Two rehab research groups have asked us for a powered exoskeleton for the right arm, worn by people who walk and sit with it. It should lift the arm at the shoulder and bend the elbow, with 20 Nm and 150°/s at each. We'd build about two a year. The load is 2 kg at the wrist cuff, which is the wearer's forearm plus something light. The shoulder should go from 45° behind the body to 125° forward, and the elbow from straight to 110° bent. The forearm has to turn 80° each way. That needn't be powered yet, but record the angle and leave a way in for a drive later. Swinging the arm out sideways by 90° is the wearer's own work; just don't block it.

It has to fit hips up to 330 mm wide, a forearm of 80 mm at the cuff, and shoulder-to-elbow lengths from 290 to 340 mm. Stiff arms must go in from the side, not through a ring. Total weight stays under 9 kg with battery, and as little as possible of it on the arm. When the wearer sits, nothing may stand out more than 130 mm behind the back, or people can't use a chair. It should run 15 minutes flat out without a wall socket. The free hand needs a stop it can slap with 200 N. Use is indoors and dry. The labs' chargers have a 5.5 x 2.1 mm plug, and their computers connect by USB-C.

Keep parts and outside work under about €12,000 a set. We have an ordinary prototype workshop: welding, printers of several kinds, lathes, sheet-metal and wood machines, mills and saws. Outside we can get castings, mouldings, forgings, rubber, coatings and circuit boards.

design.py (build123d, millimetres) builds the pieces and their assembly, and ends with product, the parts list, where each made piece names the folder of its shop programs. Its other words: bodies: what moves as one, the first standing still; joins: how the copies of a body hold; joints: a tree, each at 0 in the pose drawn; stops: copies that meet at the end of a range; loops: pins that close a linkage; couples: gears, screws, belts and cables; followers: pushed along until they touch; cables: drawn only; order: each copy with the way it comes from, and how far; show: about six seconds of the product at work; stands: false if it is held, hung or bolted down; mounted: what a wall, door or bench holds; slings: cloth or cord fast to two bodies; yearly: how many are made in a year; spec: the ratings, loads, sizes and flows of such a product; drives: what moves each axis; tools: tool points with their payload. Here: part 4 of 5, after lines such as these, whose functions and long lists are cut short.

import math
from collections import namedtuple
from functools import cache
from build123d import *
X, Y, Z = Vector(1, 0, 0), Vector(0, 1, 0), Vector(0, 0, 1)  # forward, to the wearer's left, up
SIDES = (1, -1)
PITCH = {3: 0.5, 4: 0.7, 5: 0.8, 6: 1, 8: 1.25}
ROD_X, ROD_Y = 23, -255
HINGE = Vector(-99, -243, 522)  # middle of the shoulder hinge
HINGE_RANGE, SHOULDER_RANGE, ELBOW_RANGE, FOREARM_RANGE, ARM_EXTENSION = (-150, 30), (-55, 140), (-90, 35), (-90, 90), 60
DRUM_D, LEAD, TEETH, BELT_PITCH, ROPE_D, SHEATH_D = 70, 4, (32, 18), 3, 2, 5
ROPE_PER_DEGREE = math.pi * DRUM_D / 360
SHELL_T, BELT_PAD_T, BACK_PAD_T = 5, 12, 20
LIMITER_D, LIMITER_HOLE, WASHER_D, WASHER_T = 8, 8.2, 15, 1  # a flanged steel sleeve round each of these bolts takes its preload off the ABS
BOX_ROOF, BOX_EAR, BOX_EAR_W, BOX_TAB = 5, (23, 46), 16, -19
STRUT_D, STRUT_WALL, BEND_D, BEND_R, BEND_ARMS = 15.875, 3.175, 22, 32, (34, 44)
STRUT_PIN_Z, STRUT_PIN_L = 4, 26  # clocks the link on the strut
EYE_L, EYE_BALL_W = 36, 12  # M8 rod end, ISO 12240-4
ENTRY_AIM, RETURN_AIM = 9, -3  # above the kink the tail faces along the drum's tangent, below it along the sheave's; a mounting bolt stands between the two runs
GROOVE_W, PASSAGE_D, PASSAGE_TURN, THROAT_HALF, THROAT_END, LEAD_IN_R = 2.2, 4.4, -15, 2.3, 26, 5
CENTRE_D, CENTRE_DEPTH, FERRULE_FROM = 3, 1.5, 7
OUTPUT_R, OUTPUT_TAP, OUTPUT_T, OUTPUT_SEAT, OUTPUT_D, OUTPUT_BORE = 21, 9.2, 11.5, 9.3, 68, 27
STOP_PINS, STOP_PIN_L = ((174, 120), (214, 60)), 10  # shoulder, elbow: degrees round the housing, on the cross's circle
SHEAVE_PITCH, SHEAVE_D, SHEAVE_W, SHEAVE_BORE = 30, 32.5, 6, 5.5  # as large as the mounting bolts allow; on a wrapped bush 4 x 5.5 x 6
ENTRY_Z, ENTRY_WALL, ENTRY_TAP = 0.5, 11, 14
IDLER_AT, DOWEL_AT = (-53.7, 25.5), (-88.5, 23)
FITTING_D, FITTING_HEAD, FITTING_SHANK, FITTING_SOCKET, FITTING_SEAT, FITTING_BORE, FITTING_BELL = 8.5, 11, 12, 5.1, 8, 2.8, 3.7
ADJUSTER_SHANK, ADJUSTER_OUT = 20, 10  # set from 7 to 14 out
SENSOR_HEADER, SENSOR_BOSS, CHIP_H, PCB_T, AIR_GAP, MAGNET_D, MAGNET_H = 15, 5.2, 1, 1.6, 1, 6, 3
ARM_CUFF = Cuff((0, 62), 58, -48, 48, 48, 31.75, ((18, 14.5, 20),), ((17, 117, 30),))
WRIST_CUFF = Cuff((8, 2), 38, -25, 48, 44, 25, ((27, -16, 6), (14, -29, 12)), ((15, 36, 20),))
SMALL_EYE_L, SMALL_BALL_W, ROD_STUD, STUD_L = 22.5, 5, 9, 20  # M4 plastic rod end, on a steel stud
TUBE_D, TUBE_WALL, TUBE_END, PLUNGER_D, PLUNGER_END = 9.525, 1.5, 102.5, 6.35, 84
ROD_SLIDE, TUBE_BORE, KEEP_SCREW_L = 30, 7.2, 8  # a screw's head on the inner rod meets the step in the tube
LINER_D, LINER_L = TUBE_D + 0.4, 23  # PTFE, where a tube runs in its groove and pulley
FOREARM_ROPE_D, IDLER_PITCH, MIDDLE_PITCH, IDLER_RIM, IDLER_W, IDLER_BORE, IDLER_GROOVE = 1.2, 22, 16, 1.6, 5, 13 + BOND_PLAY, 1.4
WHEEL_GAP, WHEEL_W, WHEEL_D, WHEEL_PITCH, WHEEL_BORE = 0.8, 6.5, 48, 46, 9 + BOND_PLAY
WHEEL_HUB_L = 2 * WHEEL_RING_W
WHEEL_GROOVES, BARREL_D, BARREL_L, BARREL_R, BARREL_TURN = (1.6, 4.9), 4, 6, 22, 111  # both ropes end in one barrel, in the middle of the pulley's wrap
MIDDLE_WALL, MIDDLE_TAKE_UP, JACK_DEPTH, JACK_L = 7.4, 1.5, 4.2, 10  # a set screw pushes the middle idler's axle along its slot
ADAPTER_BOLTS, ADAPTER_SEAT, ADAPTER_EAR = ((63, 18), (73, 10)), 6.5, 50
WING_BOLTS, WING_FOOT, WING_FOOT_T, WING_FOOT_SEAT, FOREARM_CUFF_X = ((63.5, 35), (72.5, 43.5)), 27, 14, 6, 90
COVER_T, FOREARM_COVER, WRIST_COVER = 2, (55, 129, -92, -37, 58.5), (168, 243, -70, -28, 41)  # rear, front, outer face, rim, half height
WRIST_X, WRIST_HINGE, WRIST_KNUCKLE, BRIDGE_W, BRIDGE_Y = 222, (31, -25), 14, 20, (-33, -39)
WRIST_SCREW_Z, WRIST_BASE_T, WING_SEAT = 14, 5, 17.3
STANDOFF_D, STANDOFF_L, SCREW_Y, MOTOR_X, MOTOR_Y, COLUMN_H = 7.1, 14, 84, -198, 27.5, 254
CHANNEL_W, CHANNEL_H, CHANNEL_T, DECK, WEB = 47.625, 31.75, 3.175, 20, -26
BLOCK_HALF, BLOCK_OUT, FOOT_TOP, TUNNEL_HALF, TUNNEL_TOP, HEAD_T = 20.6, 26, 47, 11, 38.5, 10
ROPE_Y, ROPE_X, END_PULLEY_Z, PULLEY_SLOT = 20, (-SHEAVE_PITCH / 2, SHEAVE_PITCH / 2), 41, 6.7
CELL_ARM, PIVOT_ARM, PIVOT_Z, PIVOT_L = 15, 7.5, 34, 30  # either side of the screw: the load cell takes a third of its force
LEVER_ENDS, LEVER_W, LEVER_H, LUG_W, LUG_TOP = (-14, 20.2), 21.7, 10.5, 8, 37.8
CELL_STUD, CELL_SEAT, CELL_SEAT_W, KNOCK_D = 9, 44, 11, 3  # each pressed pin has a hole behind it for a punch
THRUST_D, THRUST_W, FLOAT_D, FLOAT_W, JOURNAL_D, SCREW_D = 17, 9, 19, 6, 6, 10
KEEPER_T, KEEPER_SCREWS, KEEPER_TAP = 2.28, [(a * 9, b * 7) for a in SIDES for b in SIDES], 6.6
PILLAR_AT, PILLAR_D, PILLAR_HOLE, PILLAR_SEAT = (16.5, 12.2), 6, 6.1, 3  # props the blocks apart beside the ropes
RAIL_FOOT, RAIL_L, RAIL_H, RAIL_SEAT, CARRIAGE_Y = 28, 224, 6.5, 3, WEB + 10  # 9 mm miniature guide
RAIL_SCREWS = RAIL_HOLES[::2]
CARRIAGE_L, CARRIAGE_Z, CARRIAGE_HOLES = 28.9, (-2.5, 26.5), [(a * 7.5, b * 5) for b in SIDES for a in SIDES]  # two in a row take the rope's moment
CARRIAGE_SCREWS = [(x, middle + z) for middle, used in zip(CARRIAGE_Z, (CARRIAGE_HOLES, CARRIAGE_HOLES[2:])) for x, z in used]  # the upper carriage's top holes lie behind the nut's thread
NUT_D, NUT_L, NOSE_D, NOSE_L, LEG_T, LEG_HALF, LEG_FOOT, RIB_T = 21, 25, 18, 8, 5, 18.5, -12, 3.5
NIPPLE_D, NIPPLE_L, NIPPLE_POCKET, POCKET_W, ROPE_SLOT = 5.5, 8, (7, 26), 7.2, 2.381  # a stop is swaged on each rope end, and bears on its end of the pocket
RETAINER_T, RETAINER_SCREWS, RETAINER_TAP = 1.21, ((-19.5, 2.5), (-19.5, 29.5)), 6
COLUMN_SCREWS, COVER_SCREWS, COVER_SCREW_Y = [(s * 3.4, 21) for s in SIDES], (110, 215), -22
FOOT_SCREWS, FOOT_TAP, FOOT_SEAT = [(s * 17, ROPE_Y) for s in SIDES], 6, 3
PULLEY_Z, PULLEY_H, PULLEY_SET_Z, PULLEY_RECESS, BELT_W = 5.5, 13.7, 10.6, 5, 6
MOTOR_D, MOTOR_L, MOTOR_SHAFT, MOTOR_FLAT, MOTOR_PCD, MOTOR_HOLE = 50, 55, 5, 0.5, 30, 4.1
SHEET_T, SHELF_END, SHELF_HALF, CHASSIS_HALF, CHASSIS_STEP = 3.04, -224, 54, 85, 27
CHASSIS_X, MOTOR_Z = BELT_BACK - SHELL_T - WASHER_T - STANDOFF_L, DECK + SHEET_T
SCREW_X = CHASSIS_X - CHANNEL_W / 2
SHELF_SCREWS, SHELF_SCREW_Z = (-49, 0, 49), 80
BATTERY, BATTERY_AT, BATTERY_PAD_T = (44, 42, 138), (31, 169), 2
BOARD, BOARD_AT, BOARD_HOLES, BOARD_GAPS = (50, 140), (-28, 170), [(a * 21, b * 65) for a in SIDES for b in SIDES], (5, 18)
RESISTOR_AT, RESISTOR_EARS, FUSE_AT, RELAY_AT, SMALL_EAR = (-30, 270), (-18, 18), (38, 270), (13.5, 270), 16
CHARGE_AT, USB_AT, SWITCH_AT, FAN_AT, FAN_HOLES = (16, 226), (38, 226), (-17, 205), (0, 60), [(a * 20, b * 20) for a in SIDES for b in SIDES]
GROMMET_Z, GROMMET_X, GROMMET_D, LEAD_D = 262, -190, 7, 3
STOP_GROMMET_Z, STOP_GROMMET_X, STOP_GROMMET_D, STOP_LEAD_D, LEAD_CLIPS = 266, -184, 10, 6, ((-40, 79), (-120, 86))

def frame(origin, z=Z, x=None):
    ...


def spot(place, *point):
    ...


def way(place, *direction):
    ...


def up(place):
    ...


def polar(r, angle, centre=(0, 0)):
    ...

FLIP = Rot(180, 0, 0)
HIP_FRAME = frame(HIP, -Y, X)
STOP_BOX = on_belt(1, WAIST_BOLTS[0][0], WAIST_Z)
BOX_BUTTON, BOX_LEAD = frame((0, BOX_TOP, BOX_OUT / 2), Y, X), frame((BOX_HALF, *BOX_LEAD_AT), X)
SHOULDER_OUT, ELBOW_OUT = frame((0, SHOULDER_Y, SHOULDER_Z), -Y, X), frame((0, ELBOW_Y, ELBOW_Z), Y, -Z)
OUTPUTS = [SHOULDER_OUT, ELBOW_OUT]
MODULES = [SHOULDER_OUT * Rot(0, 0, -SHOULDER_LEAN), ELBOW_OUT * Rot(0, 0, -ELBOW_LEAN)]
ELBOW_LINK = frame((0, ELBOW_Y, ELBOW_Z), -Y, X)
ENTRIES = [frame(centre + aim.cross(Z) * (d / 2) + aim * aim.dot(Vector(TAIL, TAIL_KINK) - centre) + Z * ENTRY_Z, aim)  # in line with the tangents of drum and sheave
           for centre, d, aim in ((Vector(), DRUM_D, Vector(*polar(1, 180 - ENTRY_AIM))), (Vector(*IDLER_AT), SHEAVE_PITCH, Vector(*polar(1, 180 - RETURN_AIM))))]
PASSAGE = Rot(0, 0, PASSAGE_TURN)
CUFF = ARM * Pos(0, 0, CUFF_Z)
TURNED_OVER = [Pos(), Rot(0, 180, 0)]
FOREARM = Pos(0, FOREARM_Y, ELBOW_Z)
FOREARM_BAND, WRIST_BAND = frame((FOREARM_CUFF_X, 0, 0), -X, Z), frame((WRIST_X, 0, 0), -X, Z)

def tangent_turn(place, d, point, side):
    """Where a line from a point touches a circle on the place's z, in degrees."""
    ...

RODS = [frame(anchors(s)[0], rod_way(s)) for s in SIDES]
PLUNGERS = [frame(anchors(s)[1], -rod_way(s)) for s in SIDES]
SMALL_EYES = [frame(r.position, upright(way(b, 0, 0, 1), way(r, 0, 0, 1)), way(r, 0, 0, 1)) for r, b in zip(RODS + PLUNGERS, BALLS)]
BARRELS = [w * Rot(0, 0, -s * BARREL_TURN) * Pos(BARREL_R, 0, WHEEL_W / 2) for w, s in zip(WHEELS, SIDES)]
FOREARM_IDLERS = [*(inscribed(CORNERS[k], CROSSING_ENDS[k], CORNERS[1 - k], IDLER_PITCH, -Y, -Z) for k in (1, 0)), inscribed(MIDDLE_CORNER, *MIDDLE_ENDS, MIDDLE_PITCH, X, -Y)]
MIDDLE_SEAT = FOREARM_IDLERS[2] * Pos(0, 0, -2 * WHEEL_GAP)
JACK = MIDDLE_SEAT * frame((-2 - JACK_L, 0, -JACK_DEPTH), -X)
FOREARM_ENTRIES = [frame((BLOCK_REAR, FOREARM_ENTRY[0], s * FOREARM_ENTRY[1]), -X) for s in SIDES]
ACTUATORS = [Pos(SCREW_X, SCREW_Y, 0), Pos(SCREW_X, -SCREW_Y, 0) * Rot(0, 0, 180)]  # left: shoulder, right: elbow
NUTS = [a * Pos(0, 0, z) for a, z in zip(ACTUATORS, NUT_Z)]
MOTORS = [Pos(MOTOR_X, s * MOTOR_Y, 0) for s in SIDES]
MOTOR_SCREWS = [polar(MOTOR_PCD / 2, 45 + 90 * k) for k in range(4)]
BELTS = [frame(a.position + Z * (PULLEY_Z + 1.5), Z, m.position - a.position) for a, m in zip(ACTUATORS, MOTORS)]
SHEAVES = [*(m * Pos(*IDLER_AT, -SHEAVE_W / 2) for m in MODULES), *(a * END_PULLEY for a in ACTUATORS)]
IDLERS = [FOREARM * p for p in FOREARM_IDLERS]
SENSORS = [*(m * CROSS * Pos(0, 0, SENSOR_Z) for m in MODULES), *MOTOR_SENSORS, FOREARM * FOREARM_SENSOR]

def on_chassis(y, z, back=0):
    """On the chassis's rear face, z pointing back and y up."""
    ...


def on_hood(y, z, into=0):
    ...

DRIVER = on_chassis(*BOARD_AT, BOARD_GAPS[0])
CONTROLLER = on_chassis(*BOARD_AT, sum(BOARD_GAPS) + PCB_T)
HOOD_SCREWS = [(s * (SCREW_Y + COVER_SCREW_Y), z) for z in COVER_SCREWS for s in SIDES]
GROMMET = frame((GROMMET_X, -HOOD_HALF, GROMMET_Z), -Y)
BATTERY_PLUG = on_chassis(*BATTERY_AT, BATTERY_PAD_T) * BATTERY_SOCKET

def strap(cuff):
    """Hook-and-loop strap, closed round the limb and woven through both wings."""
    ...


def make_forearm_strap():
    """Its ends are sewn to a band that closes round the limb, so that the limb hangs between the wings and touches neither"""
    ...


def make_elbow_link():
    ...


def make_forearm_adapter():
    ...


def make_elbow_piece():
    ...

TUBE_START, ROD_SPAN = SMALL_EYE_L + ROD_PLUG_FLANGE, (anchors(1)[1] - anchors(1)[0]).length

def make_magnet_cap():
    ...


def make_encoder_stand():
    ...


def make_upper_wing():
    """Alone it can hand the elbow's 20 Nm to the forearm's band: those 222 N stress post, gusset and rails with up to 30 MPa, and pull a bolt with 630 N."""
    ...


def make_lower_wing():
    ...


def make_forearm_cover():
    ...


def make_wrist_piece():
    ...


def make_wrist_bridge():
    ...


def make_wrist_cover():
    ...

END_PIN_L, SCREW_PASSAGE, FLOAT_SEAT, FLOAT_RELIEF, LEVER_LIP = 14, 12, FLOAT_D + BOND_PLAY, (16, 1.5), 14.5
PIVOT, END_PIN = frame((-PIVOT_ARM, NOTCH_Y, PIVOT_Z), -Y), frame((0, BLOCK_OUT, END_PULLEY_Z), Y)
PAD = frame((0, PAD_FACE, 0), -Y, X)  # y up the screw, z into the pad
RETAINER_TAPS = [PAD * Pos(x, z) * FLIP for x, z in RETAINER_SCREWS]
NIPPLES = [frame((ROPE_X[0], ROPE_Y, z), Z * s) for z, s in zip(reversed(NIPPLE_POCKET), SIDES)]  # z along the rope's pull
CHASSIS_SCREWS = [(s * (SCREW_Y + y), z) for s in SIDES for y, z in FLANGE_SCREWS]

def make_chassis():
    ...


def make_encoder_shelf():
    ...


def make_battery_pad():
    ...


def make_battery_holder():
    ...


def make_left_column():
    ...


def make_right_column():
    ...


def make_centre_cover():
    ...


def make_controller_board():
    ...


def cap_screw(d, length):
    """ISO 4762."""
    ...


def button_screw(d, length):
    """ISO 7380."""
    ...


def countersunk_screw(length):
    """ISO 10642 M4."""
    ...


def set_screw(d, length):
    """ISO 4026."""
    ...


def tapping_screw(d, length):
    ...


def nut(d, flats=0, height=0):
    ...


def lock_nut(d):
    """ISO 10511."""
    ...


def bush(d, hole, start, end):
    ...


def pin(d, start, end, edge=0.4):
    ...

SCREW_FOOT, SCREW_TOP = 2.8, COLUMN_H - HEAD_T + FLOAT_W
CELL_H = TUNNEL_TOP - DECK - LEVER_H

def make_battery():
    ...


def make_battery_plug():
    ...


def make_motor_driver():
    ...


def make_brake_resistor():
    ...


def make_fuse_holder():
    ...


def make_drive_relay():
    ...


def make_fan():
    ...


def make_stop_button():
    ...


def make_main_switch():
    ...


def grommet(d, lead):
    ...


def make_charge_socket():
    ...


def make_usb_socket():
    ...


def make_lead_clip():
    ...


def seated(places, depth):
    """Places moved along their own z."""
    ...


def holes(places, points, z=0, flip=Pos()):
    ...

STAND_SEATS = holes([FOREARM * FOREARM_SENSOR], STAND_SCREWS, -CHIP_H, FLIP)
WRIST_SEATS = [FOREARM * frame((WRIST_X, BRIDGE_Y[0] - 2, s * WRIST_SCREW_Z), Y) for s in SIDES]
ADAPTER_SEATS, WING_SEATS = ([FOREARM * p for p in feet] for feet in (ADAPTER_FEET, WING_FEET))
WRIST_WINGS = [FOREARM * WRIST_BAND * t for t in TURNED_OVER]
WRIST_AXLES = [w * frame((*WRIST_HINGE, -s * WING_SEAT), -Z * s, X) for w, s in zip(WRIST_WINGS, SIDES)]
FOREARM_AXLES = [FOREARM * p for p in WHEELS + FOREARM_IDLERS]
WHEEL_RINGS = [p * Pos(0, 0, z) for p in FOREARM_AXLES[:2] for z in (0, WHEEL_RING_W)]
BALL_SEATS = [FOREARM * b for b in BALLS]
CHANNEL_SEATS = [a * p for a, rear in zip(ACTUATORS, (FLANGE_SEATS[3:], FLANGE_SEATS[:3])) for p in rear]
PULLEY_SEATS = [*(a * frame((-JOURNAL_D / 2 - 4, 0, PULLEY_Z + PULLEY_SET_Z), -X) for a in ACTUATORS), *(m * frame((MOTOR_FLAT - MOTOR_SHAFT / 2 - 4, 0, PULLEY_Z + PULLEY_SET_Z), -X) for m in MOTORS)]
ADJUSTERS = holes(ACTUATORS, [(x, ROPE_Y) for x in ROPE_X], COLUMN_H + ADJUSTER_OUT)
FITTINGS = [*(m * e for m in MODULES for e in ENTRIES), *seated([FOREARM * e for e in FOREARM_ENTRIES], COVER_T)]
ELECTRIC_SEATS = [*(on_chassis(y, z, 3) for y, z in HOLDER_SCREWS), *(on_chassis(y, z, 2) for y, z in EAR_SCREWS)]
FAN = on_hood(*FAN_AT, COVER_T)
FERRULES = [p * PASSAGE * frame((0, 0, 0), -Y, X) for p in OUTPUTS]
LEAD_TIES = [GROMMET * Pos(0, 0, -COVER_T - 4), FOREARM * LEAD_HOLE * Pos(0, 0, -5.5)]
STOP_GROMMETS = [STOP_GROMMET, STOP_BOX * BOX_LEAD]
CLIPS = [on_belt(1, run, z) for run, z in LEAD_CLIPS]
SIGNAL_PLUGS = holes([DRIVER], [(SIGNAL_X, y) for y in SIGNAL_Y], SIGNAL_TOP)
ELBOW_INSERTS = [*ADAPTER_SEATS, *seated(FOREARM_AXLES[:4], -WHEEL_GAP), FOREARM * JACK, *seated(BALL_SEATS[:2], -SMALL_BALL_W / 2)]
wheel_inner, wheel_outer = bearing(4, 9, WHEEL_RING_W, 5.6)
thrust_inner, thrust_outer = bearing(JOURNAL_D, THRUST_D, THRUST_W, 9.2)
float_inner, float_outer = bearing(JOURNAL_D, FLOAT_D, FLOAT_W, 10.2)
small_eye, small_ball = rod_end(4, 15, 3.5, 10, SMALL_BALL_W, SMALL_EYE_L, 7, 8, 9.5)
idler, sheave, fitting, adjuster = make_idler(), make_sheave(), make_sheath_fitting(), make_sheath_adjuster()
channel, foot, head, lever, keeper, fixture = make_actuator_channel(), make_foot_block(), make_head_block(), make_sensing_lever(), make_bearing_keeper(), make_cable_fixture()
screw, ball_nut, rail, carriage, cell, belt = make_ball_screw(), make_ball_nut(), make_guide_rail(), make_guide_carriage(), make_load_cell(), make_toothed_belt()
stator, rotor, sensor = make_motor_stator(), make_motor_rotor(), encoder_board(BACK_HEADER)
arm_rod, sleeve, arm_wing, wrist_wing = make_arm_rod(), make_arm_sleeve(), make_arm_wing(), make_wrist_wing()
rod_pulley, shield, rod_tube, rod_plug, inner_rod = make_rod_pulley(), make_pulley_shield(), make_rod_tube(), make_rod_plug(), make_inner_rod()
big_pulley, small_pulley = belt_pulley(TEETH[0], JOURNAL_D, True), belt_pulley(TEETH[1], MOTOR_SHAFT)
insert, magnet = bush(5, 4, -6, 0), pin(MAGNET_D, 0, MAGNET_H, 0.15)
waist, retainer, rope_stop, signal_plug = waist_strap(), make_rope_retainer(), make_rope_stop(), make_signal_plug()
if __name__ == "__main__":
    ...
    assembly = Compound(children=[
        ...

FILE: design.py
        *[CUFF * t * arm_wing for t in TURNED_OVER],  # Arm wing
        CUFF * strap(ARM_CUFF),  # Arm strap-1
        ELBOW_LINK * make_elbow_link(),  # Elbow link-1
        # Forearm module
        FOREARM * make_forearm_adapter(),  # Forearm adapter-1
        FOREARM * make_elbow_piece(),  # Elbow piece-1
        FOREARM * make_upper_wing(),  # Upper wing-1
        FOREARM * make_lower_wing(),  # Lower wing-1
        FOREARM * FOREARM_BAND * make_forearm_strap(),  # Forearm strap-1
        *[p * button_screw(4, 16) for p in seated(WING_SEATS, OUTPUT_T + WING_FOOT_SEAT)],  # Post screw
        *[p * FLIP * nut(4) for p in seated(WING_SEATS, OUTPUT_T - ADAPTER_SEAT)],  # Post nut
        *[p * button_screw(4, 12) for p in seated(ADAPTER_SEATS, ADAPTER_SEAT)],  # Adapter screw
        *[p * insert for p in ELBOW_INSERTS + seated(BALL_SEATS[2:], -SMALL_BALL_W / 2) + seated(WRIST_SEATS, BRIDGE_Y[1] - WRIST_BASE_T - BRIDGE_Y[0] + 2)],  # Insert
        *[FOREARM * p * bush(7, 6, -8, 0) for p in FOREARM_ENTRIES],  # Fitting insert
        *[p * rod_pulley for p in FOREARM_AXLES[:2]],  # Rod pulley
        *[p * shield for p in FOREARM_AXLES[:2]],  # Pulley shield
        *[p * wheel_outer for p in WHEEL_RINGS],  # Pulley bearing
        *[p * wheel_inner for p in WHEEL_RINGS],  # Pulley bearing ring
        *[p * bush(5.6, 4.1, -WHEEL_GAP, 0) for p in FOREARM_AXLES],  # Axle spacer
        *[FOREARM * p * pin(BARREL_D, -BARREL_L / 2, BARREL_L / 2, 0.3) for p in BARRELS],  # Rope barrel
        *[p * button_screw(4, 14) for p in seated(FOREARM_AXLES[:2], WHEEL_HUB_L)],  # Pulley axle
        *[p * button_screw(4, 10) for p in seated(FOREARM_AXLES[2:4], IDLER_W)],  # Axle screw
        IDLERS[2] * Pos(0, 0, IDLER_W) * button_screw(4, 18),  # Middle axle-1
        FOREARM * MIDDLE_SEAT * bush(9, 4.3, 0, WHEEL_GAP),  # Axle washer-1
        FOREARM * MIDDLE_SEAT * Pos(0, 0, -MIDDLE_WALL) * FLIP * nut(4),  # Axle nut-1
        FOREARM * JACK * set_screw(4, JACK_L),  # Tension screw-1
        IDLERS[0] * Pos(0, 0, IDLER_W) * make_magnet_cap(),  # Magnet cap-1
        SENSORS[4] * make_encoder_stand(),  # Encoder stand-1
        *[p * tapping_screw(2.9, 9.5) for p in STAND_SEATS],  # Stand screw
        *[FOREARM * p * small_eye for p in SMALL_EYES],  # Small rod end
        *[p * small_ball for p in BALL_SEATS],  # Small ball
        *[p * button_screw(4, 10) for p in seated(BALL_SEATS, SMALL_BALL_W / 2)],  # Rod-end screw
        *[FOREARM * p * rod_tube for p in seated(RODS, TUBE_START)],  # Rod tube
        *[FOREARM * p * bush(LINER_D, TUBE_D - 0.09, 0, LINER_L) for p in seated(RODS, TUBE_START)],  # Tube liner
        *[FOREARM * p * FLIP * rod_plug for p in seated(RODS, SMALL_EYE_L)],  # Rod plug
        *[FOREARM * p * inner_rod for p in PLUNGERS],  # Inner rod
        *[FOREARM * p * cap_screw(4, KEEP_SCREW_L) for p in seated(PLUNGERS, PLUNGER_END)],  # Keep screw
        *[FOREARM * p * FLIP * pin(4, -STUD_L, 0) for p in seated(RODS + PLUNGERS, SMALL_EYE_L - ROD_STUD)],  # Rod stud
        FOREARM * make_forearm_cover(),  # Forearm cover-1
        FOREARM * make_wrist_piece(),  # Wrist piece-1
        FOREARM * make_wrist_bridge(),  # Wrist bridge-1
        FOREARM * make_wrist_cover(),  # Wrist cover-1
        *[p * button_screw(4, 14) for p in WRIST_SEATS],  # Wrist screw
        *[p * wrist_wing for p in WRIST_WINGS],  # Wrist wing
        *[p * cap_screw(4, 40) for p in WRIST_AXLES],  # Wing bolt
        *[p * FLIP * lock_nut(4) for p in seated(WRIST_AXLES, -2 * WING_SEAT)],  # Wing nut
        FOREARM * WRIST_BAND * strap(WRIST_CUFF),  # Wrist strap-1
        # Actuators: shoulder, elbow
        *[a * channel for a in ACTUATORS],  # Actuator channel
        *[a * foot for a in ACTUATORS],  # Foot block
        *[a * head for a in ACTUATORS],  # Head block
        *[p * pin(PILLAR_D, FOOT_TOP - PILLAR_SEAT, COLUMN_H - HEAD_T + PILLAR_SEAT) for p in holes(ACTUATORS, [PILLAR_AT])],  # Pillar
        *[p * countersunk_screw(10) for p in seated(CHANNEL_SEATS, -0.12)],  # Channel screw
        *[a * rail for a in ACTUATORS],  # Guide rail
        *[a * frame((0, WEB + RAIL_SEAT, z), Y) * cap_screw(3, 6) for a in ACTUATORS for z in RAIL_SCREWS],  # Rail screw
        *[p * Pos(0, 0, z) * carriage for p in NUTS for z in CARRIAGE_Z],  # Guide carriage
        *[p * fixture for p in NUTS],  # Cable fixture
        *[p * frame((x, CARRIAGE_Y + LEG_T, z), Y) * button_screw(3, 8) for p in NUTS for x, z in CARRIAGE_SCREWS],  # Carriage screw
        *[p * c * rope_stop for p in NUTS for c in NIPPLES],  # Rope stop
        *[p * PAD * Pos(0, 0, -RETAINER_T) * retainer for p in NUTS],  # Rope retainer
        *[p * c * button_screw(3, 6) for p in NUTS for c in seated(RETAINER_TAPS, RETAINER_T)],  # Retainer screw
        *[p * ball_nut for p in NUTS],  # Ball nut
        *[a * screw for a in ACTUATORS],  # Ball screw
        *[a * lever for a in ACTUATORS],  # Sensing lever
        *[a * PIVOT * pin(4, -PIVOT_L, 0) for a in ACTUATORS],  # Lever pin
        *[p * thrust_outer for p in seated(ACTUATORS, DECK)],  # Thrust bearing
        *[p * thrust_inner for p in seated(ACTUATORS, DECK)],  # Thrust bearing ring
        *[p * keeper for p in seated(ACTUATORS, DECK - KEEPER_T)],  # Bearing keeper
        *[p * button_screw(3, 8) for p in holes(ACTUATORS, KEEPER_SCREWS, DECK - KEEPER_T, FLIP)],  # Keeper screw
        *[p * float_outer for p in seated(ACTUATORS, COLUMN_H - HEAD_T)],  # Top bearing
        *[p * float_inner for p in seated(ACTUATORS, COLUMN_H - HEAD_T)],  # Top bearing ring
        *[p * cell for p in holes(ACTUATORS, [(CELL_ARM, 0)], DECK + LEVER_H)],  # Load cell
        *[p * nut(3) for p in holes(ACTUATORS, [(CELL_ARM, 0)], CELL_SEAT)],  # Cell nut
        *[a * END_PIN * pin(4, -END_PIN_L, 0) for a in ACTUATORS],  # End pin
        *[p * big_pulley for p in seated(ACTUATORS, PULLEY_Z)],  # Screw pulley
        *[p * FLIP * lock_nut(6) for p in seated(ACTUATORS, PULLEY_Z + PULLEY_RECESS)],  # Spindle nut
        *[p * small_pulley for p in seated(MOTORS, PULLEY_Z)],  # Motor pulley
        *[p * set_screw(3, 4) for p in PULLEY_SEATS],  # Pulley screw
        *[p * belt for p in BELTS],  # Toothed belt
        *[p * stator for p in seated(MOTORS, MOTOR_Z)],  # Motor stator
        *[p * rotor for p in seated(MOTORS, MOTOR_Z)],  # Motor rotor
        *[p * button_screw(4, 8) for p in holes(MOTORS, MOTOR_SCREWS, DECK, FLIP)],  # Motor screw
        *[p * adjuster for p in ADJUSTERS],  # Sheath adjuster
        *[p * nut(6) for p in seated(ADJUSTERS, -ADJUSTER_OUT)],  # Lock nut
        # Chassis, electrics and covers
        Pos() * make_chassis(),  # Chassis-1
        *[p * button_screw(4, 12) for p in [frame((CHASSIS_X + SHEET_T, y, z), X) for y, z in CHASSIS_SCREWS]],  # Chassis screw
        Pos() * make_encoder_shelf(),  # Encoder shelf-1
        *[frame((CHASSIS_X + SHEET_T, y, SHELF_SCREW_Z), X) * tapping_screw(2.9, 9.5) for y in SHELF_SCREWS],  # Shelf screw
        on_chassis(*BATTERY_AT) * make_battery_pad(),  # Battery pad-1
        on_chassis(*BATTERY_AT, BATTERY_PAD_T) * make_battery(),  # Battery-1
        BATTERY_PLUG * make_battery_plug(),  # Battery plug-1
        on_chassis(*BATTERY_AT) * make_battery_holder(),  # Battery holder-1
        DRIVER * make_motor_driver(),  # Motor driver-1
        *[p * signal_plug for p in SIGNAL_PLUGS],  # Signal plug
        CONTROLLER * make_controller_board(),  # Controller board-1
        *[p * bush(6, 3.2, 0, BOARD_GAPS[0]) for p in holes([DRIVER], BOARD_HOLES, -BOARD_GAPS[0])],  # Short spacer
        *[p * bush(6, 3.2, 0, BOARD_GAPS[1]) for p in holes([DRIVER], BOARD_HOLES, PCB_T)],  # Long spacer
        *[p * button_screw(3, 30) for p in holes([CONTROLLER], BOARD_HOLES, PCB_T)],  # Board screw
        on_chassis(*RESISTOR_AT) * make_brake_resistor(),  # Brake resistor-1
        on_chassis(*FUSE_AT) * make_fuse_holder(),  # Fuse holder-1
        on_chassis(*RELAY_AT) * make_drive_relay(),  # Drive relay-1
        *[p * button_screw(3, 6) for p in ELECTRIC_SEATS],  # Mounting screw
        ACTUATORS[0] * make_left_column(),  # Left column-1
        Pos(SCREW_X, -SCREW_Y, 0) * make_right_column(),  # Right column-1
        *[p * button_screw(3, 8) for p in holes(ACTUATORS, COLUMN_SCREWS, COLUMN_H + COVER_T)],  # Column screw
        *[p * button_screw(3, 8) for p in holes(ACTUATORS, FOOT_SCREWS, DECK - FOOT_SEAT, FLIP)],  # Foot screw
        Pos() * make_centre_cover(),  # Centre cover-1
        *[on_chassis(y, z, CHANNEL_W + 3) * button_screw(3, 6) for y, z in HOOD_SCREWS],  # Cover screw
        FAN * make_fan(),  # Fan-1
        *[p * tapping_screw(2.9, 9.5) for p in holes([FAN], FAN_HOLES, COVER_T)],  # Fan screw
        STOP_BOX * BOX_BUTTON * make_stop_button(),  # Stop button-1
        STOP_BOX * BOX_BUTTON * Pos(0, 0, -BOX_ROOF) * FLIP * nut(16, 19, 3),  # Button nut-1
        on_hood(*CHARGE_AT) * make_charge_socket(),  # Charge socket-1
        on_hood(*CHARGE_AT, COVER_T) * FLIP * nut(8, 13, 4),  # Charge nut-1
        on_hood(*USB_AT) * make_usb_socket(),  # Data socket-1

        on_hood(*USB_AT, COVER_T) * FLIP * nut(12, 15, 3),  # Data nut-1
        on_hood(*SWITCH_AT) * Rot(0, 0, 90) * make_main_switch(),  # Main switch-1
        GROMMET * grommet(GROMMET_D, LEAD_D),  # Grommet-1
        *[p * grommet(STOP_GROMMET_D, STOP_LEAD_D) for p in STOP_GROMMETS],  # Large grommet
        *[p * bush(STOP_LEAD_D + 3, STOP_LEAD_D, 0, 2.5) for p in seated(STOP_GROMMETS, -COVER_T - 4)],  # Lead tie
        *[p * make_lead_clip() for p in CLIPS],  # Lead clip
        *[p * bush(6, LEAD_D, 0, 2.5) for p in LEAD_TIES],  # Cable tie
    ])


def made(name, material, finish, **more):
    return name, {"folder": name.lower().replace(" ", "_"), "material": material, "finish": finish, **more}


def printed(colour, *names):
    return dict(made(n, "PA12", f"{colour} plastic") for n in names)


def machined(finish, *names):
    return dict(made(n, ALLOY, finish) for n in names)


def standard(what, *names, finish=None):
    return {n: {"bought": what, **({"finish": finish} if finish else {})} for n in names}


def screws(what, *names):
    return standard(what, *names, finish="#e6e35a paint")


def nuts(what, *names):
    return standard(what, *names, finish="blackened steel")


def unit(what, finish, material, grams, *threads):
    return {"bought": what, "finish": finish, "material": material, "grams": grams, **({"threads": list(threads)} if threads else {})}


def thread(d, start, end, male=False, pitch=None):
    return {"male": male, "d": d, "pitch": pitch or PITCH[d], "from": list(start), "to": list(end)}


ALLOY = "aluminium 6061-T6"
TEAL, SKY, BLUE, BLACK = "#46b1a8", "#55bcd0", "#1f3f9e", "#2b2b2e"
SCREW_SET, GUIDE, MOTOR = "ball screw 10 x 4 with nose nut M18 x 1, 247 long, ends machined", "miniature linear guide MGN9, rail 224 with two C carriages", "brushless outrunner motor 5055, 270 rpm/V, 24 V, 0.6 Nm, shaft 5 with flat"
JOINT_BEARING, THRUST_BEARING = "thin-section ball bearing 6710-2RS 50 x 62 x 6", "double-row angular-contact ball bearing 30/6-2RS 6 x 17 x 9"
EYE, SMALL_EYE = "rod end M8 female, ISO 12240-4", "plastic rod end M4 female, EBRM-04"

pieces = {
    **dict([made("Hip belt", "ABS", "#efece6 plastic"), made("Back plate", "ABS", "#a9aebb plastic"), made("Belt pad", "foam", "#f3f2ef foam"), made("Back pad", "foam", "#f3f2ef foam"),
            made("Battery pad", "foam", "black foam"), made("Chassis", "aluminium 5052-H32", "black paint"), made("Bearing keeper", "stainless steel 304", "stainless steel"), made("Controller board", "FR4", "green plastic"),
            made("Rope retainer", "stainless steel 304", "stainless steel"), made("Shoulder stop", "aluminium 5052-H32", "aluminium"), made("Elbow stop", "aluminium 5052-H32", "aluminium")]),
    **printed("#efece6", "Left stay", "Right stay", "Stop box"),
    **printed(BLUE, "Hip bracket", "Shoulder bracket"),
    **printed(BLACK, "Centre cover", "Encoder shelf", "Battery holder", "Magnet cap"),
    **printed("#6a35c8", "Strut link"),
    **printed("#2a80e8", "Hinge cap"),
    **printed("#eec078", "Encoder cross"),
    **printed(TEAL, "Shoulder link", "Forearm cover", "Pulley shield", "Wrist cover", "Left column", "Right column"),
    **printed(SKY, "Arm wing", "Upper wing", "Lower wing", "Wrist wing"),
    **printed("#2f6b2a", "Cuff carrier"),
    **printed("#f0a530", "Elbow link", "Elbow piece"),
    **printed("#b4b4f0", "Forearm adapter"),
    **printed("#8a3f9a", "Rod pulley"),
    **printed("#7fb2e8", "Encoder stand"),
    **printed("#ea4a30", "Wrist piece"),
    **printed("#62cf3c", "Wrist bridge"),
    **machined(f"{BLACK} anodised aluminium", "Strut tube", "Arm rod", "Arm sleeve", "Rod tube", "Inner rod"),
    **machined("#52b4cf anodised aluminium", "Joint housing", "Joint lid"),
    **machined("#3f86d8 anodised aluminium", "Joint pulley"),
    **machined("grey anodised aluminium", "Sheave"),
    **machined("aluminium", "Strut plug", "Rod plug", "Hinge post", "Hinge yoke", "Hip bush", "Idler", "Middle idler", "Sheath fitting", "Sheath adjuster", "Actuator channel", "Foot block", "Head block", "Sensing lever", "Cable fixture"),
    **screws("ISO7380 M3x4", "Sleeve screw"),
    **screws("ISO7380 M3x6", "Mounting screw", "Cover screw", "Retainer screw"),
    **screws("ISO7380 M3x8", "Carriage screw", "Keeper screw", "Column screw", "Foot screw"),
    **screws("ISO7380 M3x14", "Cross screw"),
    **screws("ISO7380 M3x30", "Board screw"),
    **screws("ISO7380 M4x8", "Motor screw"),
    **screws("ISO7380 M4x10", "Axle screw", "Rod-end screw"),
    **screws("ISO7380 M4x12", "Chassis screw", "Adapter screw"),
    **screws("ISO7380 M4x14", "Cap screw", "Wrist screw", "Pulley axle"),
    **screws("ISO7380 M4x16", "Post screw"),
    **screws("ISO7380 M4x18", "Lid screw", "Carrier screw", "Middle axle"),
    **screws("ISO7380 M4x20", "Output screw", "Yoke screw"),
    **screws("ISO7380 M4x25", "Rod bolt"),
    **screws("ISO7380 M4x30", "Shoulder bolt"),
    **screws("ISO7380 M4x35", "Elbow bolt"),
    **screws("ISO4762 M4x40", "Wing bolt"),
    **screws("ISO7380 M5x16", "Stay screw", "Hip screw", "Box screw", "Plate bolt"),
    **screws("ISO7380 M5x20", "Belt bolt", "Clamp screw"),
    **screws("ISO7380 M8x25", "Hinge screw"),
    **screws("ISO4762 M8x25", "Hip bolt", "Yoke bolt"),
    **screws("TAPPING 2.2x6.5", "Encoder screw"),
    **standard("ISO4762 M3x6", "Rail screw"),
    **standard("ISO10642 M4x10", "Channel screw"),
    **standard("ISO4026 M3x4", "Pulley screw"),
    **standard(f"ISO4026 M4x{JACK_L}", "Tension screw"),
    **standard(f"ISO4762 M4x{KEEP_SCREW_L}", "Keep screw"),
    **standard("TAPPING 2.9x6.5", "Clip screw", finish="blackened steel"),
    **standard("TAPPING 2.9x9.5", "Shelf screw", "Fan screw", finish="blackened steel"),
    **screws("TAPPING 2.9x9.5", "Stand screw"),
    **nuts("ISO4032 M3", "Cell nut"),
    **nuts("ISO4032 M4", "Mount nut", "Rod nut", "Carrier nut", "Post nut", "Axle nut"),
    **nuts("ISO10511 M4", "Wing nut"),
    **nuts("ISO4032 M5", "Stay nut", "Hip nut", "Clamp nut"),
    **nuts("ISO4032 M6", "Lock nut"),
    **nuts("ISO7040 M6", "Spindle nut"),
    **nuts("ISO4035 M5", "Strap nut"),
    **nuts("ISO4035 M8x1", "Charge nut"),
    **standard("ISO7089 M4", "Carrier washer", "Axle washer"),
    **standard("ISO7089 M5", "Strap washer"),
    **standard("JACK 5.5x2.1", "Charge socket"),
    **standard(f"STANDOFF M5x{STANDOFF_L}", "Standoff"),
    **standard("INSERT M4x6", "Insert"),
    **standard("INSERT M4x8", "Long insert"),
    **standard("INSERT M6x8", "Fitting insert"),
    **standard("BEARING 624", "Idler bearing", "Idler bearing ring"),
    **standard("BEARING 684", "Pulley bearing", "Pulley bearing ring"),
    **standard("BEARING 626", "Top bearing", "Top bearing ring"),
    **standard("MAGNET 6x3", "Encoder magnet"),  # magnetised across its diameter
    "Belt limiter": unit(f"flanged steel compression limiter for M5, {LIMITER_D} x {2 * SHELL_T}, flange {WASHER_D}", "zinc steel", "steel", 3.4),
    "Plate limiter": unit(f"flanged steel compression limiter for M5, {LIMITER_D} x {SHELL_T}, flange {WASHER_D}", "zinc steel", "steel", 2.3),
    "Large washer": unit("large washer ISO 7093 M5", "zinc steel", "steel", 1.2),
    "Module pin": unit("hardened dowel pin ISO 8734 4 x 16", "steel", "steel", 1.6),
    "Lever pin": unit(f"hardened dowel pin ISO 8734 4 x {PIVOT_L}", "steel", "steel", 3),
    "End pin": unit(f"hardened dowel pin ISO 8734 4 x {END_PIN_L}", "steel", "steel", 1.4),
    "Stop pin": unit(f"hardened dowel pin ISO 8734 4 x {STOP_PIN_L}", "steel", "steel", 1),
    "Strut pin": unit(f"spring pin ISO 8752 4 x {STRUT_PIN_L}", "blackened steel", "steel", 1.7),
    "Output dowel": unit("hollow steel dowel 6 x 4.2 x 12", "steel", "steel", 1.4),
    "Axle spacer": unit("shim ring 4.1 x 5.6 x 0.8", "steel", "steel", 0.1),
    "Tube liner": unit("PTFE heat-shrink sleeve 10, wall 0.2, 23 long", "#55565a plastic", "PTFE", 0.3),
    "Rope barrel": unit(f"swaged cross barrel {BARREL_D} x {BARREL_L} for two 1.2 mm wire ropes", "brass", "brass", 0.6),
    "Rod stud": unit(f"threaded stud M4 x {STUD_L}, class 12.9", "blackened steel", "steel", 1.5, thread(4, (0, 0, 0), (0, 0, -STUD_L), True)),
    "Upper bend": unit(f"rubber hose 16 x {BEND_D}", f"{BLACK} rubber", "rubber", 16),
    "Lower bend": unit(f"rubber hose 16 x {BEND_D}", f"{BLACK} rubber", "rubber", 16),
    "Sheave bush": unit("PTFE-lined wrapped plain bush ISO 3547, 4 x 5.5 x 6", "steel", "steel", 0.5),
    "Pillar": unit("ground steel shaft 6 x 203", "steel", "steel", 45),
    "Joint bearing": unit(JOINT_BEARING, "#e03030 paint", "steel", 24),
    "Joint bearing ring": unit(JOINT_BEARING, "#e03030 paint", "steel", 12),
    "Thrust bearing": unit(THRUST_BEARING, "steel", "steel", 7),
    "Thrust bearing ring": unit(THRUST_BEARING, "steel", "steel", 3),
    "Rod end": unit(EYE, "zinc steel", "steel", 36, thread(8, (EYE_L, 0, 0), (EYE_L - 16, 0, 0))),
    "Rod-end ball": unit(EYE, "steel", "steel", 10),
    "Small rod end": unit(SMALL_EYE, "#55565a plastic", "PA6-GF30", 1.4, thread(4, (SMALL_EYE_L, 0, 0), (SMALL_EYE_L - 9.5, 0, 0))),
    "Small ball": unit(SMALL_EYE, "#d8c878 plastic", "acetal (POM)", 0.4),
    "Ball screw": unit(SCREW_SET, "steel", "steel", 130, thread(6, (0, 0, SCREW_FOOT), (0, 0, PULLEY_Z + PULLEY_RECESS + 2), True)),
    "Ball nut": unit(SCREW_SET, "steel", "steel", 55, thread(NOSE_D, (0, 0, NUT_L), (0, 0, NUT_L + NOSE_L), True, 1)),
    "Guide rail": unit(GUIDE, "steel", "steel", 85),
    "Guide carriage": unit(GUIDE, "steel", "steel", 16, *(thread(3, (x, CARRIAGE_Y, z), (x, CARRIAGE_Y - 4, z)) for x, z in CARRIAGE_HOLES)),
    "Motor stator": unit(MOTOR, "dark grey paint", "steel", 220, *(thread(4, (x, y, 0), (x, y, 7)) for x, y in MOTOR_SCREWS)),
    "Motor rotor": unit(MOTOR, "black paint", "steel", 140),
    "Screw pulley": unit("toothed belt pulley 3GT, 32 teeth, bore 6, counterbored", "aluminium", "aluminium", 15, thread(3, (-JOURNAL_D / 2 - 4, 0, PULLEY_SET_Z), (-JOURNAL_D / 2, 0, PULLEY_SET_Z))),
    "Motor pulley": unit("toothed belt pulley 3GT, 18 teeth, bore 5", "aluminium", "aluminium", 6, thread(3, (-MOTOR_SHAFT / 2 - 4, 0, PULLEY_SET_Z), (-MOTOR_SHAFT / 2, 0, PULLEY_SET_Z))),
    "Toothed belt": unit("toothed belt 3GT, 189 x 6", "black rubber", "rubber", 3),
    "Load cell": unit("miniature tension and compression load cell 500 N, safe to 150%, M3 studs", "stainless steel", "stainless steel", 6, thread(3, (0, 0, 0), (0, 0, -6), True), thread(3, (0, 0, CELL_H), (0, 0, CELL_H + CELL_STUD), True)),
    "Rope stop": unit(f"swaged stainless stop sleeve for 2 mm wire rope, {NIPPLE_D} x {NIPPLE_L}, holds the rope's breaking load", "stainless steel", "stainless steel", 1.3),
    "Rope ferrule": unit("swaged double ferrule for 2 mm wire rope", "copper", "copper", 1.5),
    "Encoder board": unit("AS5047D magnetic encoder adapter board, 14 bit, 5 V 15 mA", "#2d6b45 plastic", "FR4", 4),
    "Forearm encoder": unit("AS5047D magnetic encoder adapter board, 14 bit, 5 V 15 mA, header on the chip's side", "#2d6b45 plastic", "FR4", 4),
    "Encoder plug": unit("keyed socket plug 2 x 8, 2.54, with side entry and strain relief", "black plastic", "plastic", 1),
    "Motor driver": unit("two-axis brushless motor driver board 24 V, 40 A, with brake chopper (ODrive 3.6)", "#a01828 plastic", "FR4", 110),
    "Battery": unit("cased lithium polymer battery 6S 22.2 V 4.5 Ah 30 A, with protection and balancing board, thermistor and XT60 socket", "#30343c plastic", "plastic", 640),
    "Battery plug": unit("XT60 plug, two poles, 30 A", "yellow plastic", "plastic", 4),
    "Signal plug": unit("low-profile keyed ribbon plug 2.54", "black plastic", "plastic", 1),
    "Data socket": unit("USB-C panel socket M12 x 1, with flat lead and micro-B plug", "black plastic", "plastic", 12, thread(12, (0, 0, 0), (0, 0, -8), True, 1)),
    "Data nut": unit("panel nut M12 x 1", "black plastic", "plastic", 1, thread(12, (0, 0, 0), (0, 0, 3), False, 1)),
    "Brake resistor": unit("aluminium-housed brake resistor 2 ohm 25 W", "brass", "aluminium", 15),
    "Fuse holder": unit("blade fuse holder with 15 A fuse, 32 V", "black plastic", "plastic", 10),
    "Drive relay": unit("power relay with ear, coil 24 V 1.2 W, pulls in from 16 V, one normally open contact 30 A 28 V DC", "black plastic", "plastic", 20),
    "Fan": unit("fan 50 x 10, 5 V 1 W", "black plastic", "plastic", 18),
    "Stop button": unit("latching emergency stop switch 16 mm, 24 V 3 A, normally closed", "#d81828 plastic", "plastic", 20, thread(16, (0, 0, 0), (0, 0, -10), True, 1)),
    "Button nut": unit("panel nut M16 x 1", "black plastic", "plastic", 1, thread(16, (0, 0, 0), (0, 0, 3), False, 1)),
    "Main switch": unit("rocker switch 19 x 13, 24 V 16 A", "#d81828 plastic", "plastic", 5),
    "Grommet": unit("rubber grommet 3 x 7 x 2", "black rubber", "rubber", 0.4),
    "Cable tie": unit("cable tie 2.5 x 100", "black plastic", "PA6", 0.1),  # drawn tight behind a wall, as the lead's strain relief
    "Strut tie": unit("cable tie 2.5 x 100", "black plastic", "PA6", 0.2),
    "Cable clamp": unit("nylon P-clip for 3 mm cable, hole 3.2", "black plastic", "PA6", 0.2),
    "Large grommet": unit("rubber grommet 6 x 10 x 2", "black rubber", "rubber", 0.7),
    "Lead tie": unit("cable tie 2.5 x 100", "black plastic", "PA6", 0.1),
    "Lead clip": unit("self-adhesive cable clip for 6 mm", "white plastic", "PA6", 0.5),
    "Short spacer": unit("nylon spacer 3.2 x 6 x 5", "white plastic", "PA6", 0.1),
    "Long spacer": unit("nylon spacer 3.2 x 6 x 18", "white plastic", "PA6", 0.4),
    "Arm strap": unit("hook-and-loop strap 1.25 inch x 450", "#333336 fabric", "fabric", 9),
    "Forearm strap": unit("hook-and-loop strap 1.25 inch x 500, sewn to a limb band of 330", "#333336 fabric", "fabric", 16),
    "Wrist strap": unit("elastic hook-and-loop strap 25 x 350", "#333336 fabric", "fabric", 6),
    "Waist strap": unit("hook-and-loop strap 50 x 380 with two eyelets", "#f3f2ef fabric", "fabric", 20),
}

pieces["Sheath fitting"]["threads"] = [thread(6, (0, 0, 0), (0, 0, -FITTING_SHANK), True)]
pieces["Sheath adjuster"]["threads"] = [thread(6, (0, 0, 0), (0, 0, -ADJUSTER_SHANK), True)]
pieces["Joint housing"]["threads"] = [thread(6, p.position, spot(p, 0, 0, -ENTRY_TAP)) for p in ENTRIES]
pieces["Head block"]["threads"] = [thread(6, (x, ROPE_Y, COLUMN_H), (x, ROPE_Y, COLUMN_H - HEAD_T)) for x in ROPE_X]


def n(name, *numbers):
    return [f"{name}-{k}" for k in numbers or (1,)]


def nth(k, *names):
    """The copies that belong to the k-th of two like units; a name may come with its count in each."""
    counted = [(name, 1) if isinstance(name, str) else name for name in names]
    return [f"{name}-{(k - 1) * count + i + 1}" for name, count in counted for i in range(count)]


def first(*names):
    return nth(1, *names)


def xyz(vector):
    return [round(v, 4) for v in Vector(vector)]


def module_frame(k):
    return nth(k, "Joint housing", "Joint lid", ("Joint bearing", 2), ("Module pin", 2), ("Stop pin", 2), ("Lid screw", 4), "Encoder cross", ("Cross screw", 4), ("Mount nut", 4),
               ("Sheath fitting", 2), "Encoder board", ("Encoder screw", 4), "Encoder plug", ("Cable clamp", 2))


def module_output(k):
    return nth(k, "Joint pulley", ("Joint bearing ring", 2), "Rope ferrule", "Encoder magnet", ("Output dowel", 4), ("Output screw", 4))


AXES, RODS_NAMED = ("shoulder", "elbow"), ("upper", "lower")
SHEAVE_HOSTS = {"shoulder idler": "shoulder frame", "elbow idler": "elbow frame", "shoulder end pulley": "torso", "elbow end pulley": "torso"}
SHEAVE_NAMES, IDLER_NAMES, IDLER_COPIES = list(SHEAVE_HOSTS), ("upper idler", "lower idler", "middle idler"), first(("Idler", 2), "Middle idler")
bodies = {
    "torso": first("Hip belt"),
    "strut": first(("Rod end", 3), "Strut plug", "Lower bend", "Upper bend", "Strut tube", "Strut link", "Strut pin", ("Clamp screw", 2), ("Clamp nut", 2), "Hinge yoke", ("Yoke bolt", 2), ("Yoke screw", 2))
    + n("Long insert", 3, 4) + first(("Strut tie", 2)),
    "shoulder frame": n("Rod-end ball", 2, 3) + first("Hinge post", ("Hinge screw", 2), "Hinge cap", ("Cap screw", 2), ("Long insert", 2), "Shoulder bracket", ("Shoulder bolt", 4)) + module_frame(1),
    "upper arm": module_output(1) + first("Shoulder stop", "Shoulder link", ("Arm rod", 2), ("Rod bolt", 4), ("Rod nut", 4)) + n("Cable clamp", 5) + n("Clip screw", 1),
    "elbow frame": first(("Arm sleeve", 2), ("Sleeve screw", 2), "Cuff carrier", ("Carrier washer", 2), ("Carrier screw", 2), ("Carrier nut", 2), "Arm strap", "Elbow link", ("Elbow bolt", 4)) + module_frame(2)
    + n("Cable clamp", 6) + n("Clip screw", 2),
    "front wing": n("Arm wing", 1),
    "rear wing": n("Arm wing", 2),
    "forearm": module_output(2) + first("Elbow stop", "Forearm adapter", "Elbow piece", "Upper wing", "Lower wing", "Forearm strap", ("Post screw", 4), ("Post nut", 4), ("Adapter screw", 4), ("Insert", 11), ("Fitting insert", 2),
                                        ("Pulley bearing ring", 4), ("Pulley axle", 2), ("Axle screw", 2), ("Axle spacer", 5), "Middle axle", "Axle washer", "Axle nut", "Tension screw", "Encoder stand", ("Stand screw", 4),
                                        "Forearm encoder", ("Small ball", 2), ("Rod-end screw", 2), "Forearm cover", ("Idler bearing ring", 3))
    + n("Sheath fitting", 5, 6) + n("Cable tie", 2) + nth(5, "Encoder plug", ("Encoder screw", 4)),
    "wrist": first("Wrist piece", "Wrist bridge", "Wrist cover", "Wrist strap", ("Wrist screw", 2)) + nth(2, ("Small ball", 2), ("Rod-end screw", 2)) + n("Insert", 12, 13, 14, 15),
    "upper wrist wing": nth(1, "Wrist wing", "Wing bolt", "Wing nut"),
    "lower wrist wing": nth(2, "Wrist wing", "Wing bolt", "Wing nut"),
    **{name: nth(k, "Sheave", "Sheave bush") for k, name in enumerate(SHEAVE_NAMES, 1)},
    **{name: [IDLER_COPIES[k - 1], f"Idler bearing-{k}"] for k, name in enumerate(IDLER_NAMES, 1)},
}
bodies["upper idler"] += n("Magnet cap") + n("Encoder magnet", 5)
for k, (axis, rod) in enumerate(zip(AXES, RODS_NAMED), 1):
    bodies[f"{axis} nut"] = nth(k, "Ball nut", "Cable fixture", ("Guide carriage", 2), ("Carriage screw", len(CARRIAGE_SCREWS)), ("Rope stop", 2), "Rope retainer", ("Retainer screw", 2))
    bodies[f"{axis} screw"] = nth(k, "Ball screw", "Thrust bearing ring", "Top bearing ring", "Screw pulley", "Spindle nut", "Pulley screw")
    bodies[f"{axis} rotor"] = nth(k, "Motor rotor", "Motor pulley") + nth(k + 2, "Pulley screw", "Encoder magnet")
    bodies[f"{rod} tube"] = nth(k, "Rod tube", "Tube liner", "Rod plug", "Rod stud", "Small rod end")
    bodies[f"{rod} inner rod"] = nth(k, "Inner rod", "Keep screw") + nth(k + 2, "Rod stud", "Small rod end")
    bodies[f"{rod} rod pulley"] = nth(k, "Rod pulley", "Pulley shield", ("Pulley bearing", 2), "Rope barrel")


def joint(name, kind, on, moves, place, **more):
    return {"name": name, "type": kind, "on": on, "moves": moves, "at": xyz(place.position), "axis": xyz(up(place)), **more}


joints = [
    joint("hip", "ball", "torso", "strut", HIP_FRAME, range={"tilt": [-6, 6], "lean": [-10, 2], "turn": [-1.5, 20]}, holds_by="hand"),  # the wearer's body and arm steer and hold it
    joint("shoulder hinge", "hinge", "strut", "shoulder frame", Pos(HINGE), range=list(HINGE_RANGE), holds_by="hand"),  # the wearer's arm steers and holds it
    joint("shoulder", "hinge", "shoulder frame", "upper arm", SHOULDER_OUT, range=list(SHOULDER_RANGE)),
    joint("arm length", "slide", "upper arm", "elbow frame", CUFF * FLIP, range=[0, ARM_EXTENSION], holds_by=["Arm sleeve-1", "Cuff carrier-1"]),
    joint("elbow", "hinge", "elbow frame", "forearm", ELBOW_LINK, range=list(ELBOW_RANGE)),  # the controller limits extension by the shoulder's angle: a hanging arm meets the hip belt at -30, and clears it from 18 degrees forward
    joint("forearm rotation", "hinge", "forearm", "wrist", FOREARM * frame((WRIST_X, 0, 0), X), range=list(FOREARM_RANGE), holds_by=nth(3, "Small ball", "Small rod end")),  # no pin and no motor: rods, grooves and rope make the axis, and the four plastic rod ends' snug balls hold the empty cuff's 0.04 Nm
    *(joint(wing, "hinge", "elbow frame", wing, CUFF * t * Pos(ROD_X, 0), range=[0, 45], holds_by="hand") for wing, t in zip(("front wing", "rear wing"), TURNED_OVER)),  # the strap keeps each pair of wings shut
    *(joint(f"{rod} wrist wing", "hinge", "wrist", f"{rod} wrist wing", w * Pos(*WRIST_HINGE), range=[0, 80], holds_by="hand") for rod, w in zip(RODS_NAMED, WRIST_WINGS)),
    *(joint(name, "hinge", SHEAVE_HOSTS[name], name, p * Pos(0, 0, SHEAVE_W / 2)) for name, p in zip(SHEAVE_NAMES, SHEAVES)),
    *(joint(name, "hinge", "forearm", name, p * Pos(0, 0, IDLER_W / 2)) for name, p in zip(IDLER_NAMES, IDLERS)),
]
stops = [
    *({"joint": "shoulder", "at": at, "between": ["Shoulder stop-1", pin_]} for at, pin_ in zip(SHOULDER_RANGE, n("Stop pin", 1, 2))),
    *({"joint": "elbow", "at": at, "between": ["Elbow stop-1", pin_]} for at, pin_ in zip(ELBOW_RANGE, n("Stop pin", 4, 3))),
    *({"joint": "arm length", "at": at, "between": first("Sleeve screw", "Arm rod")} for at in (0, ARM_EXTENSION)),
    *({"joint": f"{rod} slide.slide", "at": ROD_SLIDE, "between": nth(k, "Keep screw", "Rod tube")} for k, rod in enumerate(RODS_NAMED, 1)),
]
couples, loops, followers, drives = [], [], [], []
for k, (axis, rod, s, span) in enumerate(zip(AXES, RODS_NAMED, SIDES, (SHOULDER_RANGE, ELBOW_RANGE)), 1):
    joints += [
        joint(f"{axis} nut", "slide", "torso", f"{axis} nut", NUTS[k - 1], range=[-a * ROPE_PER_DEGREE for a in reversed(span)]),
        joint(f"{axis} screw", "hinge", "torso", f"{axis} screw", ACTUATORS[k - 1] * Pos(0, 0, DECK)),
        joint(f"{axis} rotor", "hinge", "torso", f"{axis} rotor", MOTORS[k - 1] * Pos(0, 0, MOTOR_Z)),
        joint(f"{rod} rod", "ball", "forearm", f"{rod} tube", FOREARM * RODS[k - 1], range=[-40, 40]),
        joint(f"{rod} slide", "turn-slide", f"{rod} tube", f"{rod} inner rod", FOREARM * RODS[k - 1] * Pos(0, 0, TUBE_END), range={"slide": [-1, ROD_SLIDE], "turn": [-100, 100]}),
        joint(f"{rod} rod pulley", "hinge", "forearm", f"{rod} rod pulley", FOREARM_AXLES[k - 1]),
    ]
    couples += [
        {"follows": f"{axis} nut", "drive": axis, "ratio": -ROPE_PER_DEGREE, "cable": True},
        {"follows": f"{axis} screw", "drive": f"{axis} nut", "ratio": -360 / LEAD, "between": nth(k, "Ball screw", "Ball nut"), "unit": True},
        {"follows": f"{axis} rotor", "drive": f"{axis} screw", "between": nth(k, "Motor pulley", "Screw pulley"), "belt": f"Toothed belt-{k}"},
    ]
    loops += [{"between": ["wrist", f"{rod} inner rod"], "type": "ball", "at": xyz(BALL_SEATS[k + 1].position), "axis": xyz(up(BALL_SEATS[k + 1]))}]
    followers += [{"joint": f"{rod} rod pulley", "between": nth(k, "Rod pulley", "Tube liner"), "pushed": True},
                  {"joint": f"{rod} slide.turn", "between": [f"Small rod end-{k + 2}", "Wrist piece-1"], "pushed": True}]
    drives += [{"joint": axis, "by": nth(k, "Motor stator", "Motor rotor"), "rated": 20, "peak": 20, "speed": 150, "brake": False}]  # the driver's current limit holds it to its rating

# Under press, inserts are melted in, liners shrunk on, standoffs clinched and plugs held by their sprung pins; glued bearings are set in retaining compound
joins = [[*pair, how] for how, pairs in {
    "glue": [first("Belt pad", "Hip belt"), first("Back pad", "Back plate"), first("Hip bush", "Hip bracket"), first("Battery pad", "Chassis"),
             *(first(name, "Strut tube") for name in ("Strut plug", "Lower bend", "Upper bend")), first("Hinge post", "Shoulder bracket"), *([name, "Hip belt-1"] for name in n("Lead clip", 1, 2)),
             *([name, link] for k, link in enumerate(first("Shoulder link", "Forearm adapter"), 1) for name in nth(k, ("Output dowel", 4))),
             ["Magnet cap-1", "Idler-1"], ["Encoder magnet-5", "Magnet cap-1"], *([f"Idler bearing-{k}", name] for k, name in enumerate(IDLER_COPIES, 1)), *(nth(k, "Top bearing", "Head block") for k in (1, 2)),
             *(p for k in (1, 2) for p in (nth(k, "Encoder magnet", "Joint pulley"), [f"Encoder magnet-{k + 2}", f"Motor rotor-{k}"], nth(k, "Rod plug", "Rod tube"), [f"Arm sleeve-{k}", "Elbow link-1"])),
             *([f"Pulley bearing-{k}", f"Rod pulley-{(k + 1) // 2}"] for k in range(1, 5))],
    "press": [*([name, "Chassis-1"] for name in first(("Standoff", 6))), first("Battery plug", "Battery"), *([f"Joint bearing ring-{k}", f"Joint pulley-{(k + 1) // 2}"] for k in range(1, 5)),
              *(nth(k, "Sheave bush", "Sheave") for k in range(1, 5)), *([f"{name}-{k}", f"Joint housing-{(k + 1) // 2}"] for name in ("Module pin", "Stop pin") for k in range(1, 5)),
              first("Strut pin", "Strut tube"), *(nth(k, "Tube liner", "Rod tube") for k in (1, 2)), *([name, "Motor driver-1"] for name in first(("Signal plug", 3))),
              *(nth(k, "Encoder plug", "Encoder board") for k in range(1, 5)), ["Encoder plug-5", "Forearm encoder-1"],
              *(nth(k, name, "Foot block") for k in (1, 2) for name in ("Lever pin", "End pin")), *([name, "Shoulder bracket-1"] for name in n("Long insert", 1, 2)), *([name, "Strut link-1"] for name in n("Long insert", 3, 4)),
              *([name, "Elbow piece-1"] for name in first(("Insert", 11), ("Fitting insert", 2))), *([name, "Wrist piece-1"] for name in n("Insert", 12, 13)), *([name, "Wrist cover-1"] for name in n("Insert", 14, 15))],
    "clamp": [first("Strut link", "Strut tube"), *(["Cuff carrier-1", name] for name in n("Arm sleeve", 1, 2))],
    "tie": [[name, "Strut tube-1"] for name in first(("Strut tie", 2))],
    "snap": [first("Main switch", "Centre cover"), first("Grommet", "Centre cover"), first("Large grommet", "Centre cover"), ["Large grommet-2", "Stop box-1"],
             *(nth(k, "Pulley shield", "Rod pulley") for k in (1, 2))],
}.items() for pair in pairs]


def cable(d, finish, *stations):
    """Stations are (body, point) or (body, point, direction); without one the cable heads from the last point to the next."""
    points = [Vector(s[1]) for s in stations]
    heading = lambda k: sum(((b - a).normalized() for a, b in zip(points[max(k - 1, 0):k + 1], points[max(k - 1, 0) + 1:k + 2])), Vector())
    return {"d": d, "finish": finish, "through": [[s[0], xyz(p), xyz((Vector(s[2]) if len(s) > 2 else heading(k)).normalized())] for k, (s, p) in enumerate(zip(stations, points))]}


def on(body, *points, place=Pos()):
    return [(body, spot(place, *p)) for p in points]


def port(body, place, z, sense=1):
    return body, spot(place, 0, 0, z), up(place) * sense


def wrap(body, place, r, angles, z, centre=(0, 0)):
    """Stations round a pulley on the place's z."""
    sense = math.copysign(90, angles[-1] - angles[0])
    return [(body, spot(place, *polar(r, a, centre), z), way(place, *polar(1, a + sense), 0)) for a in angles]


def arch(k, apart):
    """The free run of a sheath over the shoulder; apart tells the two of a pair from each other."""
    if k == 1:
        return on("torso", (-191 - 2 * apart, 90, 371), (-198 - apart, -14, 471)) + on("strut", (-198, -144, 546 + apart), (-166, -219, 579 + apart))
    return (on("torso", (-192 - 2 * apart, -96, 370), (-194 - apart, -112, 475)) + on("strut", (-185, -169, 532 + apart), (-150, -228, 559 + apart))
            + on("shoulder frame", (-114, -274, 557 + apart), (-82 - apart, -298, 542 + apart / 2), (-62 - apart, -305, 492)) + on("elbow frame", (-50 - apart, -287, 405)))


# Rope: 2 mm galvanised 7 x 49, the construction for small pulleys (15 diameters), breaking at 2.7 kN. Its wires of 0.074 bend with 490 MPa on a sheave and 210 on the drum.
# 20 Nm takes 620 N at the joint. With the sheaths' friction that is 845 N at the shoulder's nut, and 1,030 N at the elbow's, or 1,265 N with the arm raised and let out.
# The runs that lift the arm go straight from nut to sheath; only the elbow's passes a sheave, at 620 N. The adjusters set 300 N in both runs, so that neither goes slack up to 20 Nm.
SEAT, THROAT_R = FITTING_HEAD - FITTING_SEAT, DRUM_D / 2 - ROPE_D / 2 - LEAD_IN_R
THROAT_TURN = math.degrees(math.asin((THROAT_HALF + LEAD_IN_R) / THROAT_R))
cables = []
for k, (axis, host, output) in enumerate(zip(AXES, ("shoulder frame", "elbow frame"), ("upper arm", "forearm")), 1):
    module, actuator, nut_body = MODULES[k - 1], ACTUATORS[k - 1], f"{axis} nut"
    anchored = [[*wrap(output, OUTPUTS[k - 1] * PASSAGE, LEAD_IN_R + ROPE_D / 2, [-90 - s * a for a in (-THROAT_TURN, 40, 90)], 0, polar(THROAT_R, s * THROAT_TURN - 90)),
                 port(output, FERRULES[k - 1] * Pos(s * ROPE_D / 2, 0), FERRULE_FROM - 1, -1)] for s in SIDES]
    ways_in = [wrap(host, module, DRUM_D / 2, (90 - ENTRY_AIM, 35, -15), 0) + anchored[0],
               wrap(host, module, SHEAVE_PITCH / 2, (90 - RETURN_AIM, 50, 7), 0, IDLER_AT) + wrap(host, module, DRUM_D / 2, (187, 195), 0) + anchored[1]]
    held = [port(nut_body, NUTS[k - 1] * p, -NIPPLE_L) for p in NIPPLES]
    ways_out = [held[:1], [held[1], *wrap("torso", actuator * frame((0, ROPE_Y, END_PULLEY_Z), -Y, X), SHEAVE_PITCH / 2, (180, 225, 270, 315, 360), 0)]]
    for run, entry in enumerate((0, 1) if k == 1 else (1, 0)):
        start, end = ADJUSTERS[2 * k - 2 + run], FITTINGS[2 * k - 2 + entry]
        sheath = [port("torso", start, SEAT), port("torso", start, 22), *arch(k, 4.5 - 9 * entry), port(host, end, 28, -1), port(host, end, SEAT, -1)]
        cables += [cable(SHEATH_D, "black plastic", *sheath), cable(ROPE_D, "steel", *ways_out[run], port("torso", start, -ADJUSTER_SHANK - 2), *sheath, port(host, end, -FITTING_SHANK - 1, -1), *ways_in[entry])]

# The forearm has two ropes of 1.2 mm 7 x 19, breaking at 0.85 kN, swaged together into a barrel in each rod pulley: one in the front grooves round the middle idler, one in the rear grooves round both side idlers.
# Every idler lies in the plane of its two runs, and every run in the plane of its pulley. The tension screw sets 70 N, so that 2 kg at the wrist (103 N across a pulley) leaves neither slack, and none over 125 N.
def arc_of(body, place, d, start, end):
    count = math.ceil(abs(end - start) / 35)
    return wrap(body, FOREARM * place, d / 2, [start + (end - start) * i / count for i in range(count + 1)], 0)


def off_pulley(k, groove, turn, sense):
    """From a pulley's barrel round to where its rope leaves."""
    start, body = -SIDES[k] * BARREL_TURN, f"{RODS_NAMED[k]} rod pulley"
    stations = arc_of("forearm", groove, WHEEL_PITCH, start + sense * 10, start + sense * (sense * (turn - start) % 360))
    return [(body, spot(FOREARM * groove, *polar(BARREL_R, start), 0), stations[0][2]), *((body, *s[1:]) for s in stations[:2]), *stations[2:]]


def round_idler(k, d, source, target, sense):
    place = FOREARM_IDLERS[k] * Pos(0, 0, IDLER_W / 2)
    start, end = tangent_turn(place, d, source, sense), tangent_turn(place, d, target, -sense)
    return arc_of("forearm", place, d, start, start + sense * (sense * (end - start) % 360))


def backward(stations):
    return [(body, point, -direction) for body, point, direction in reversed(stations)]
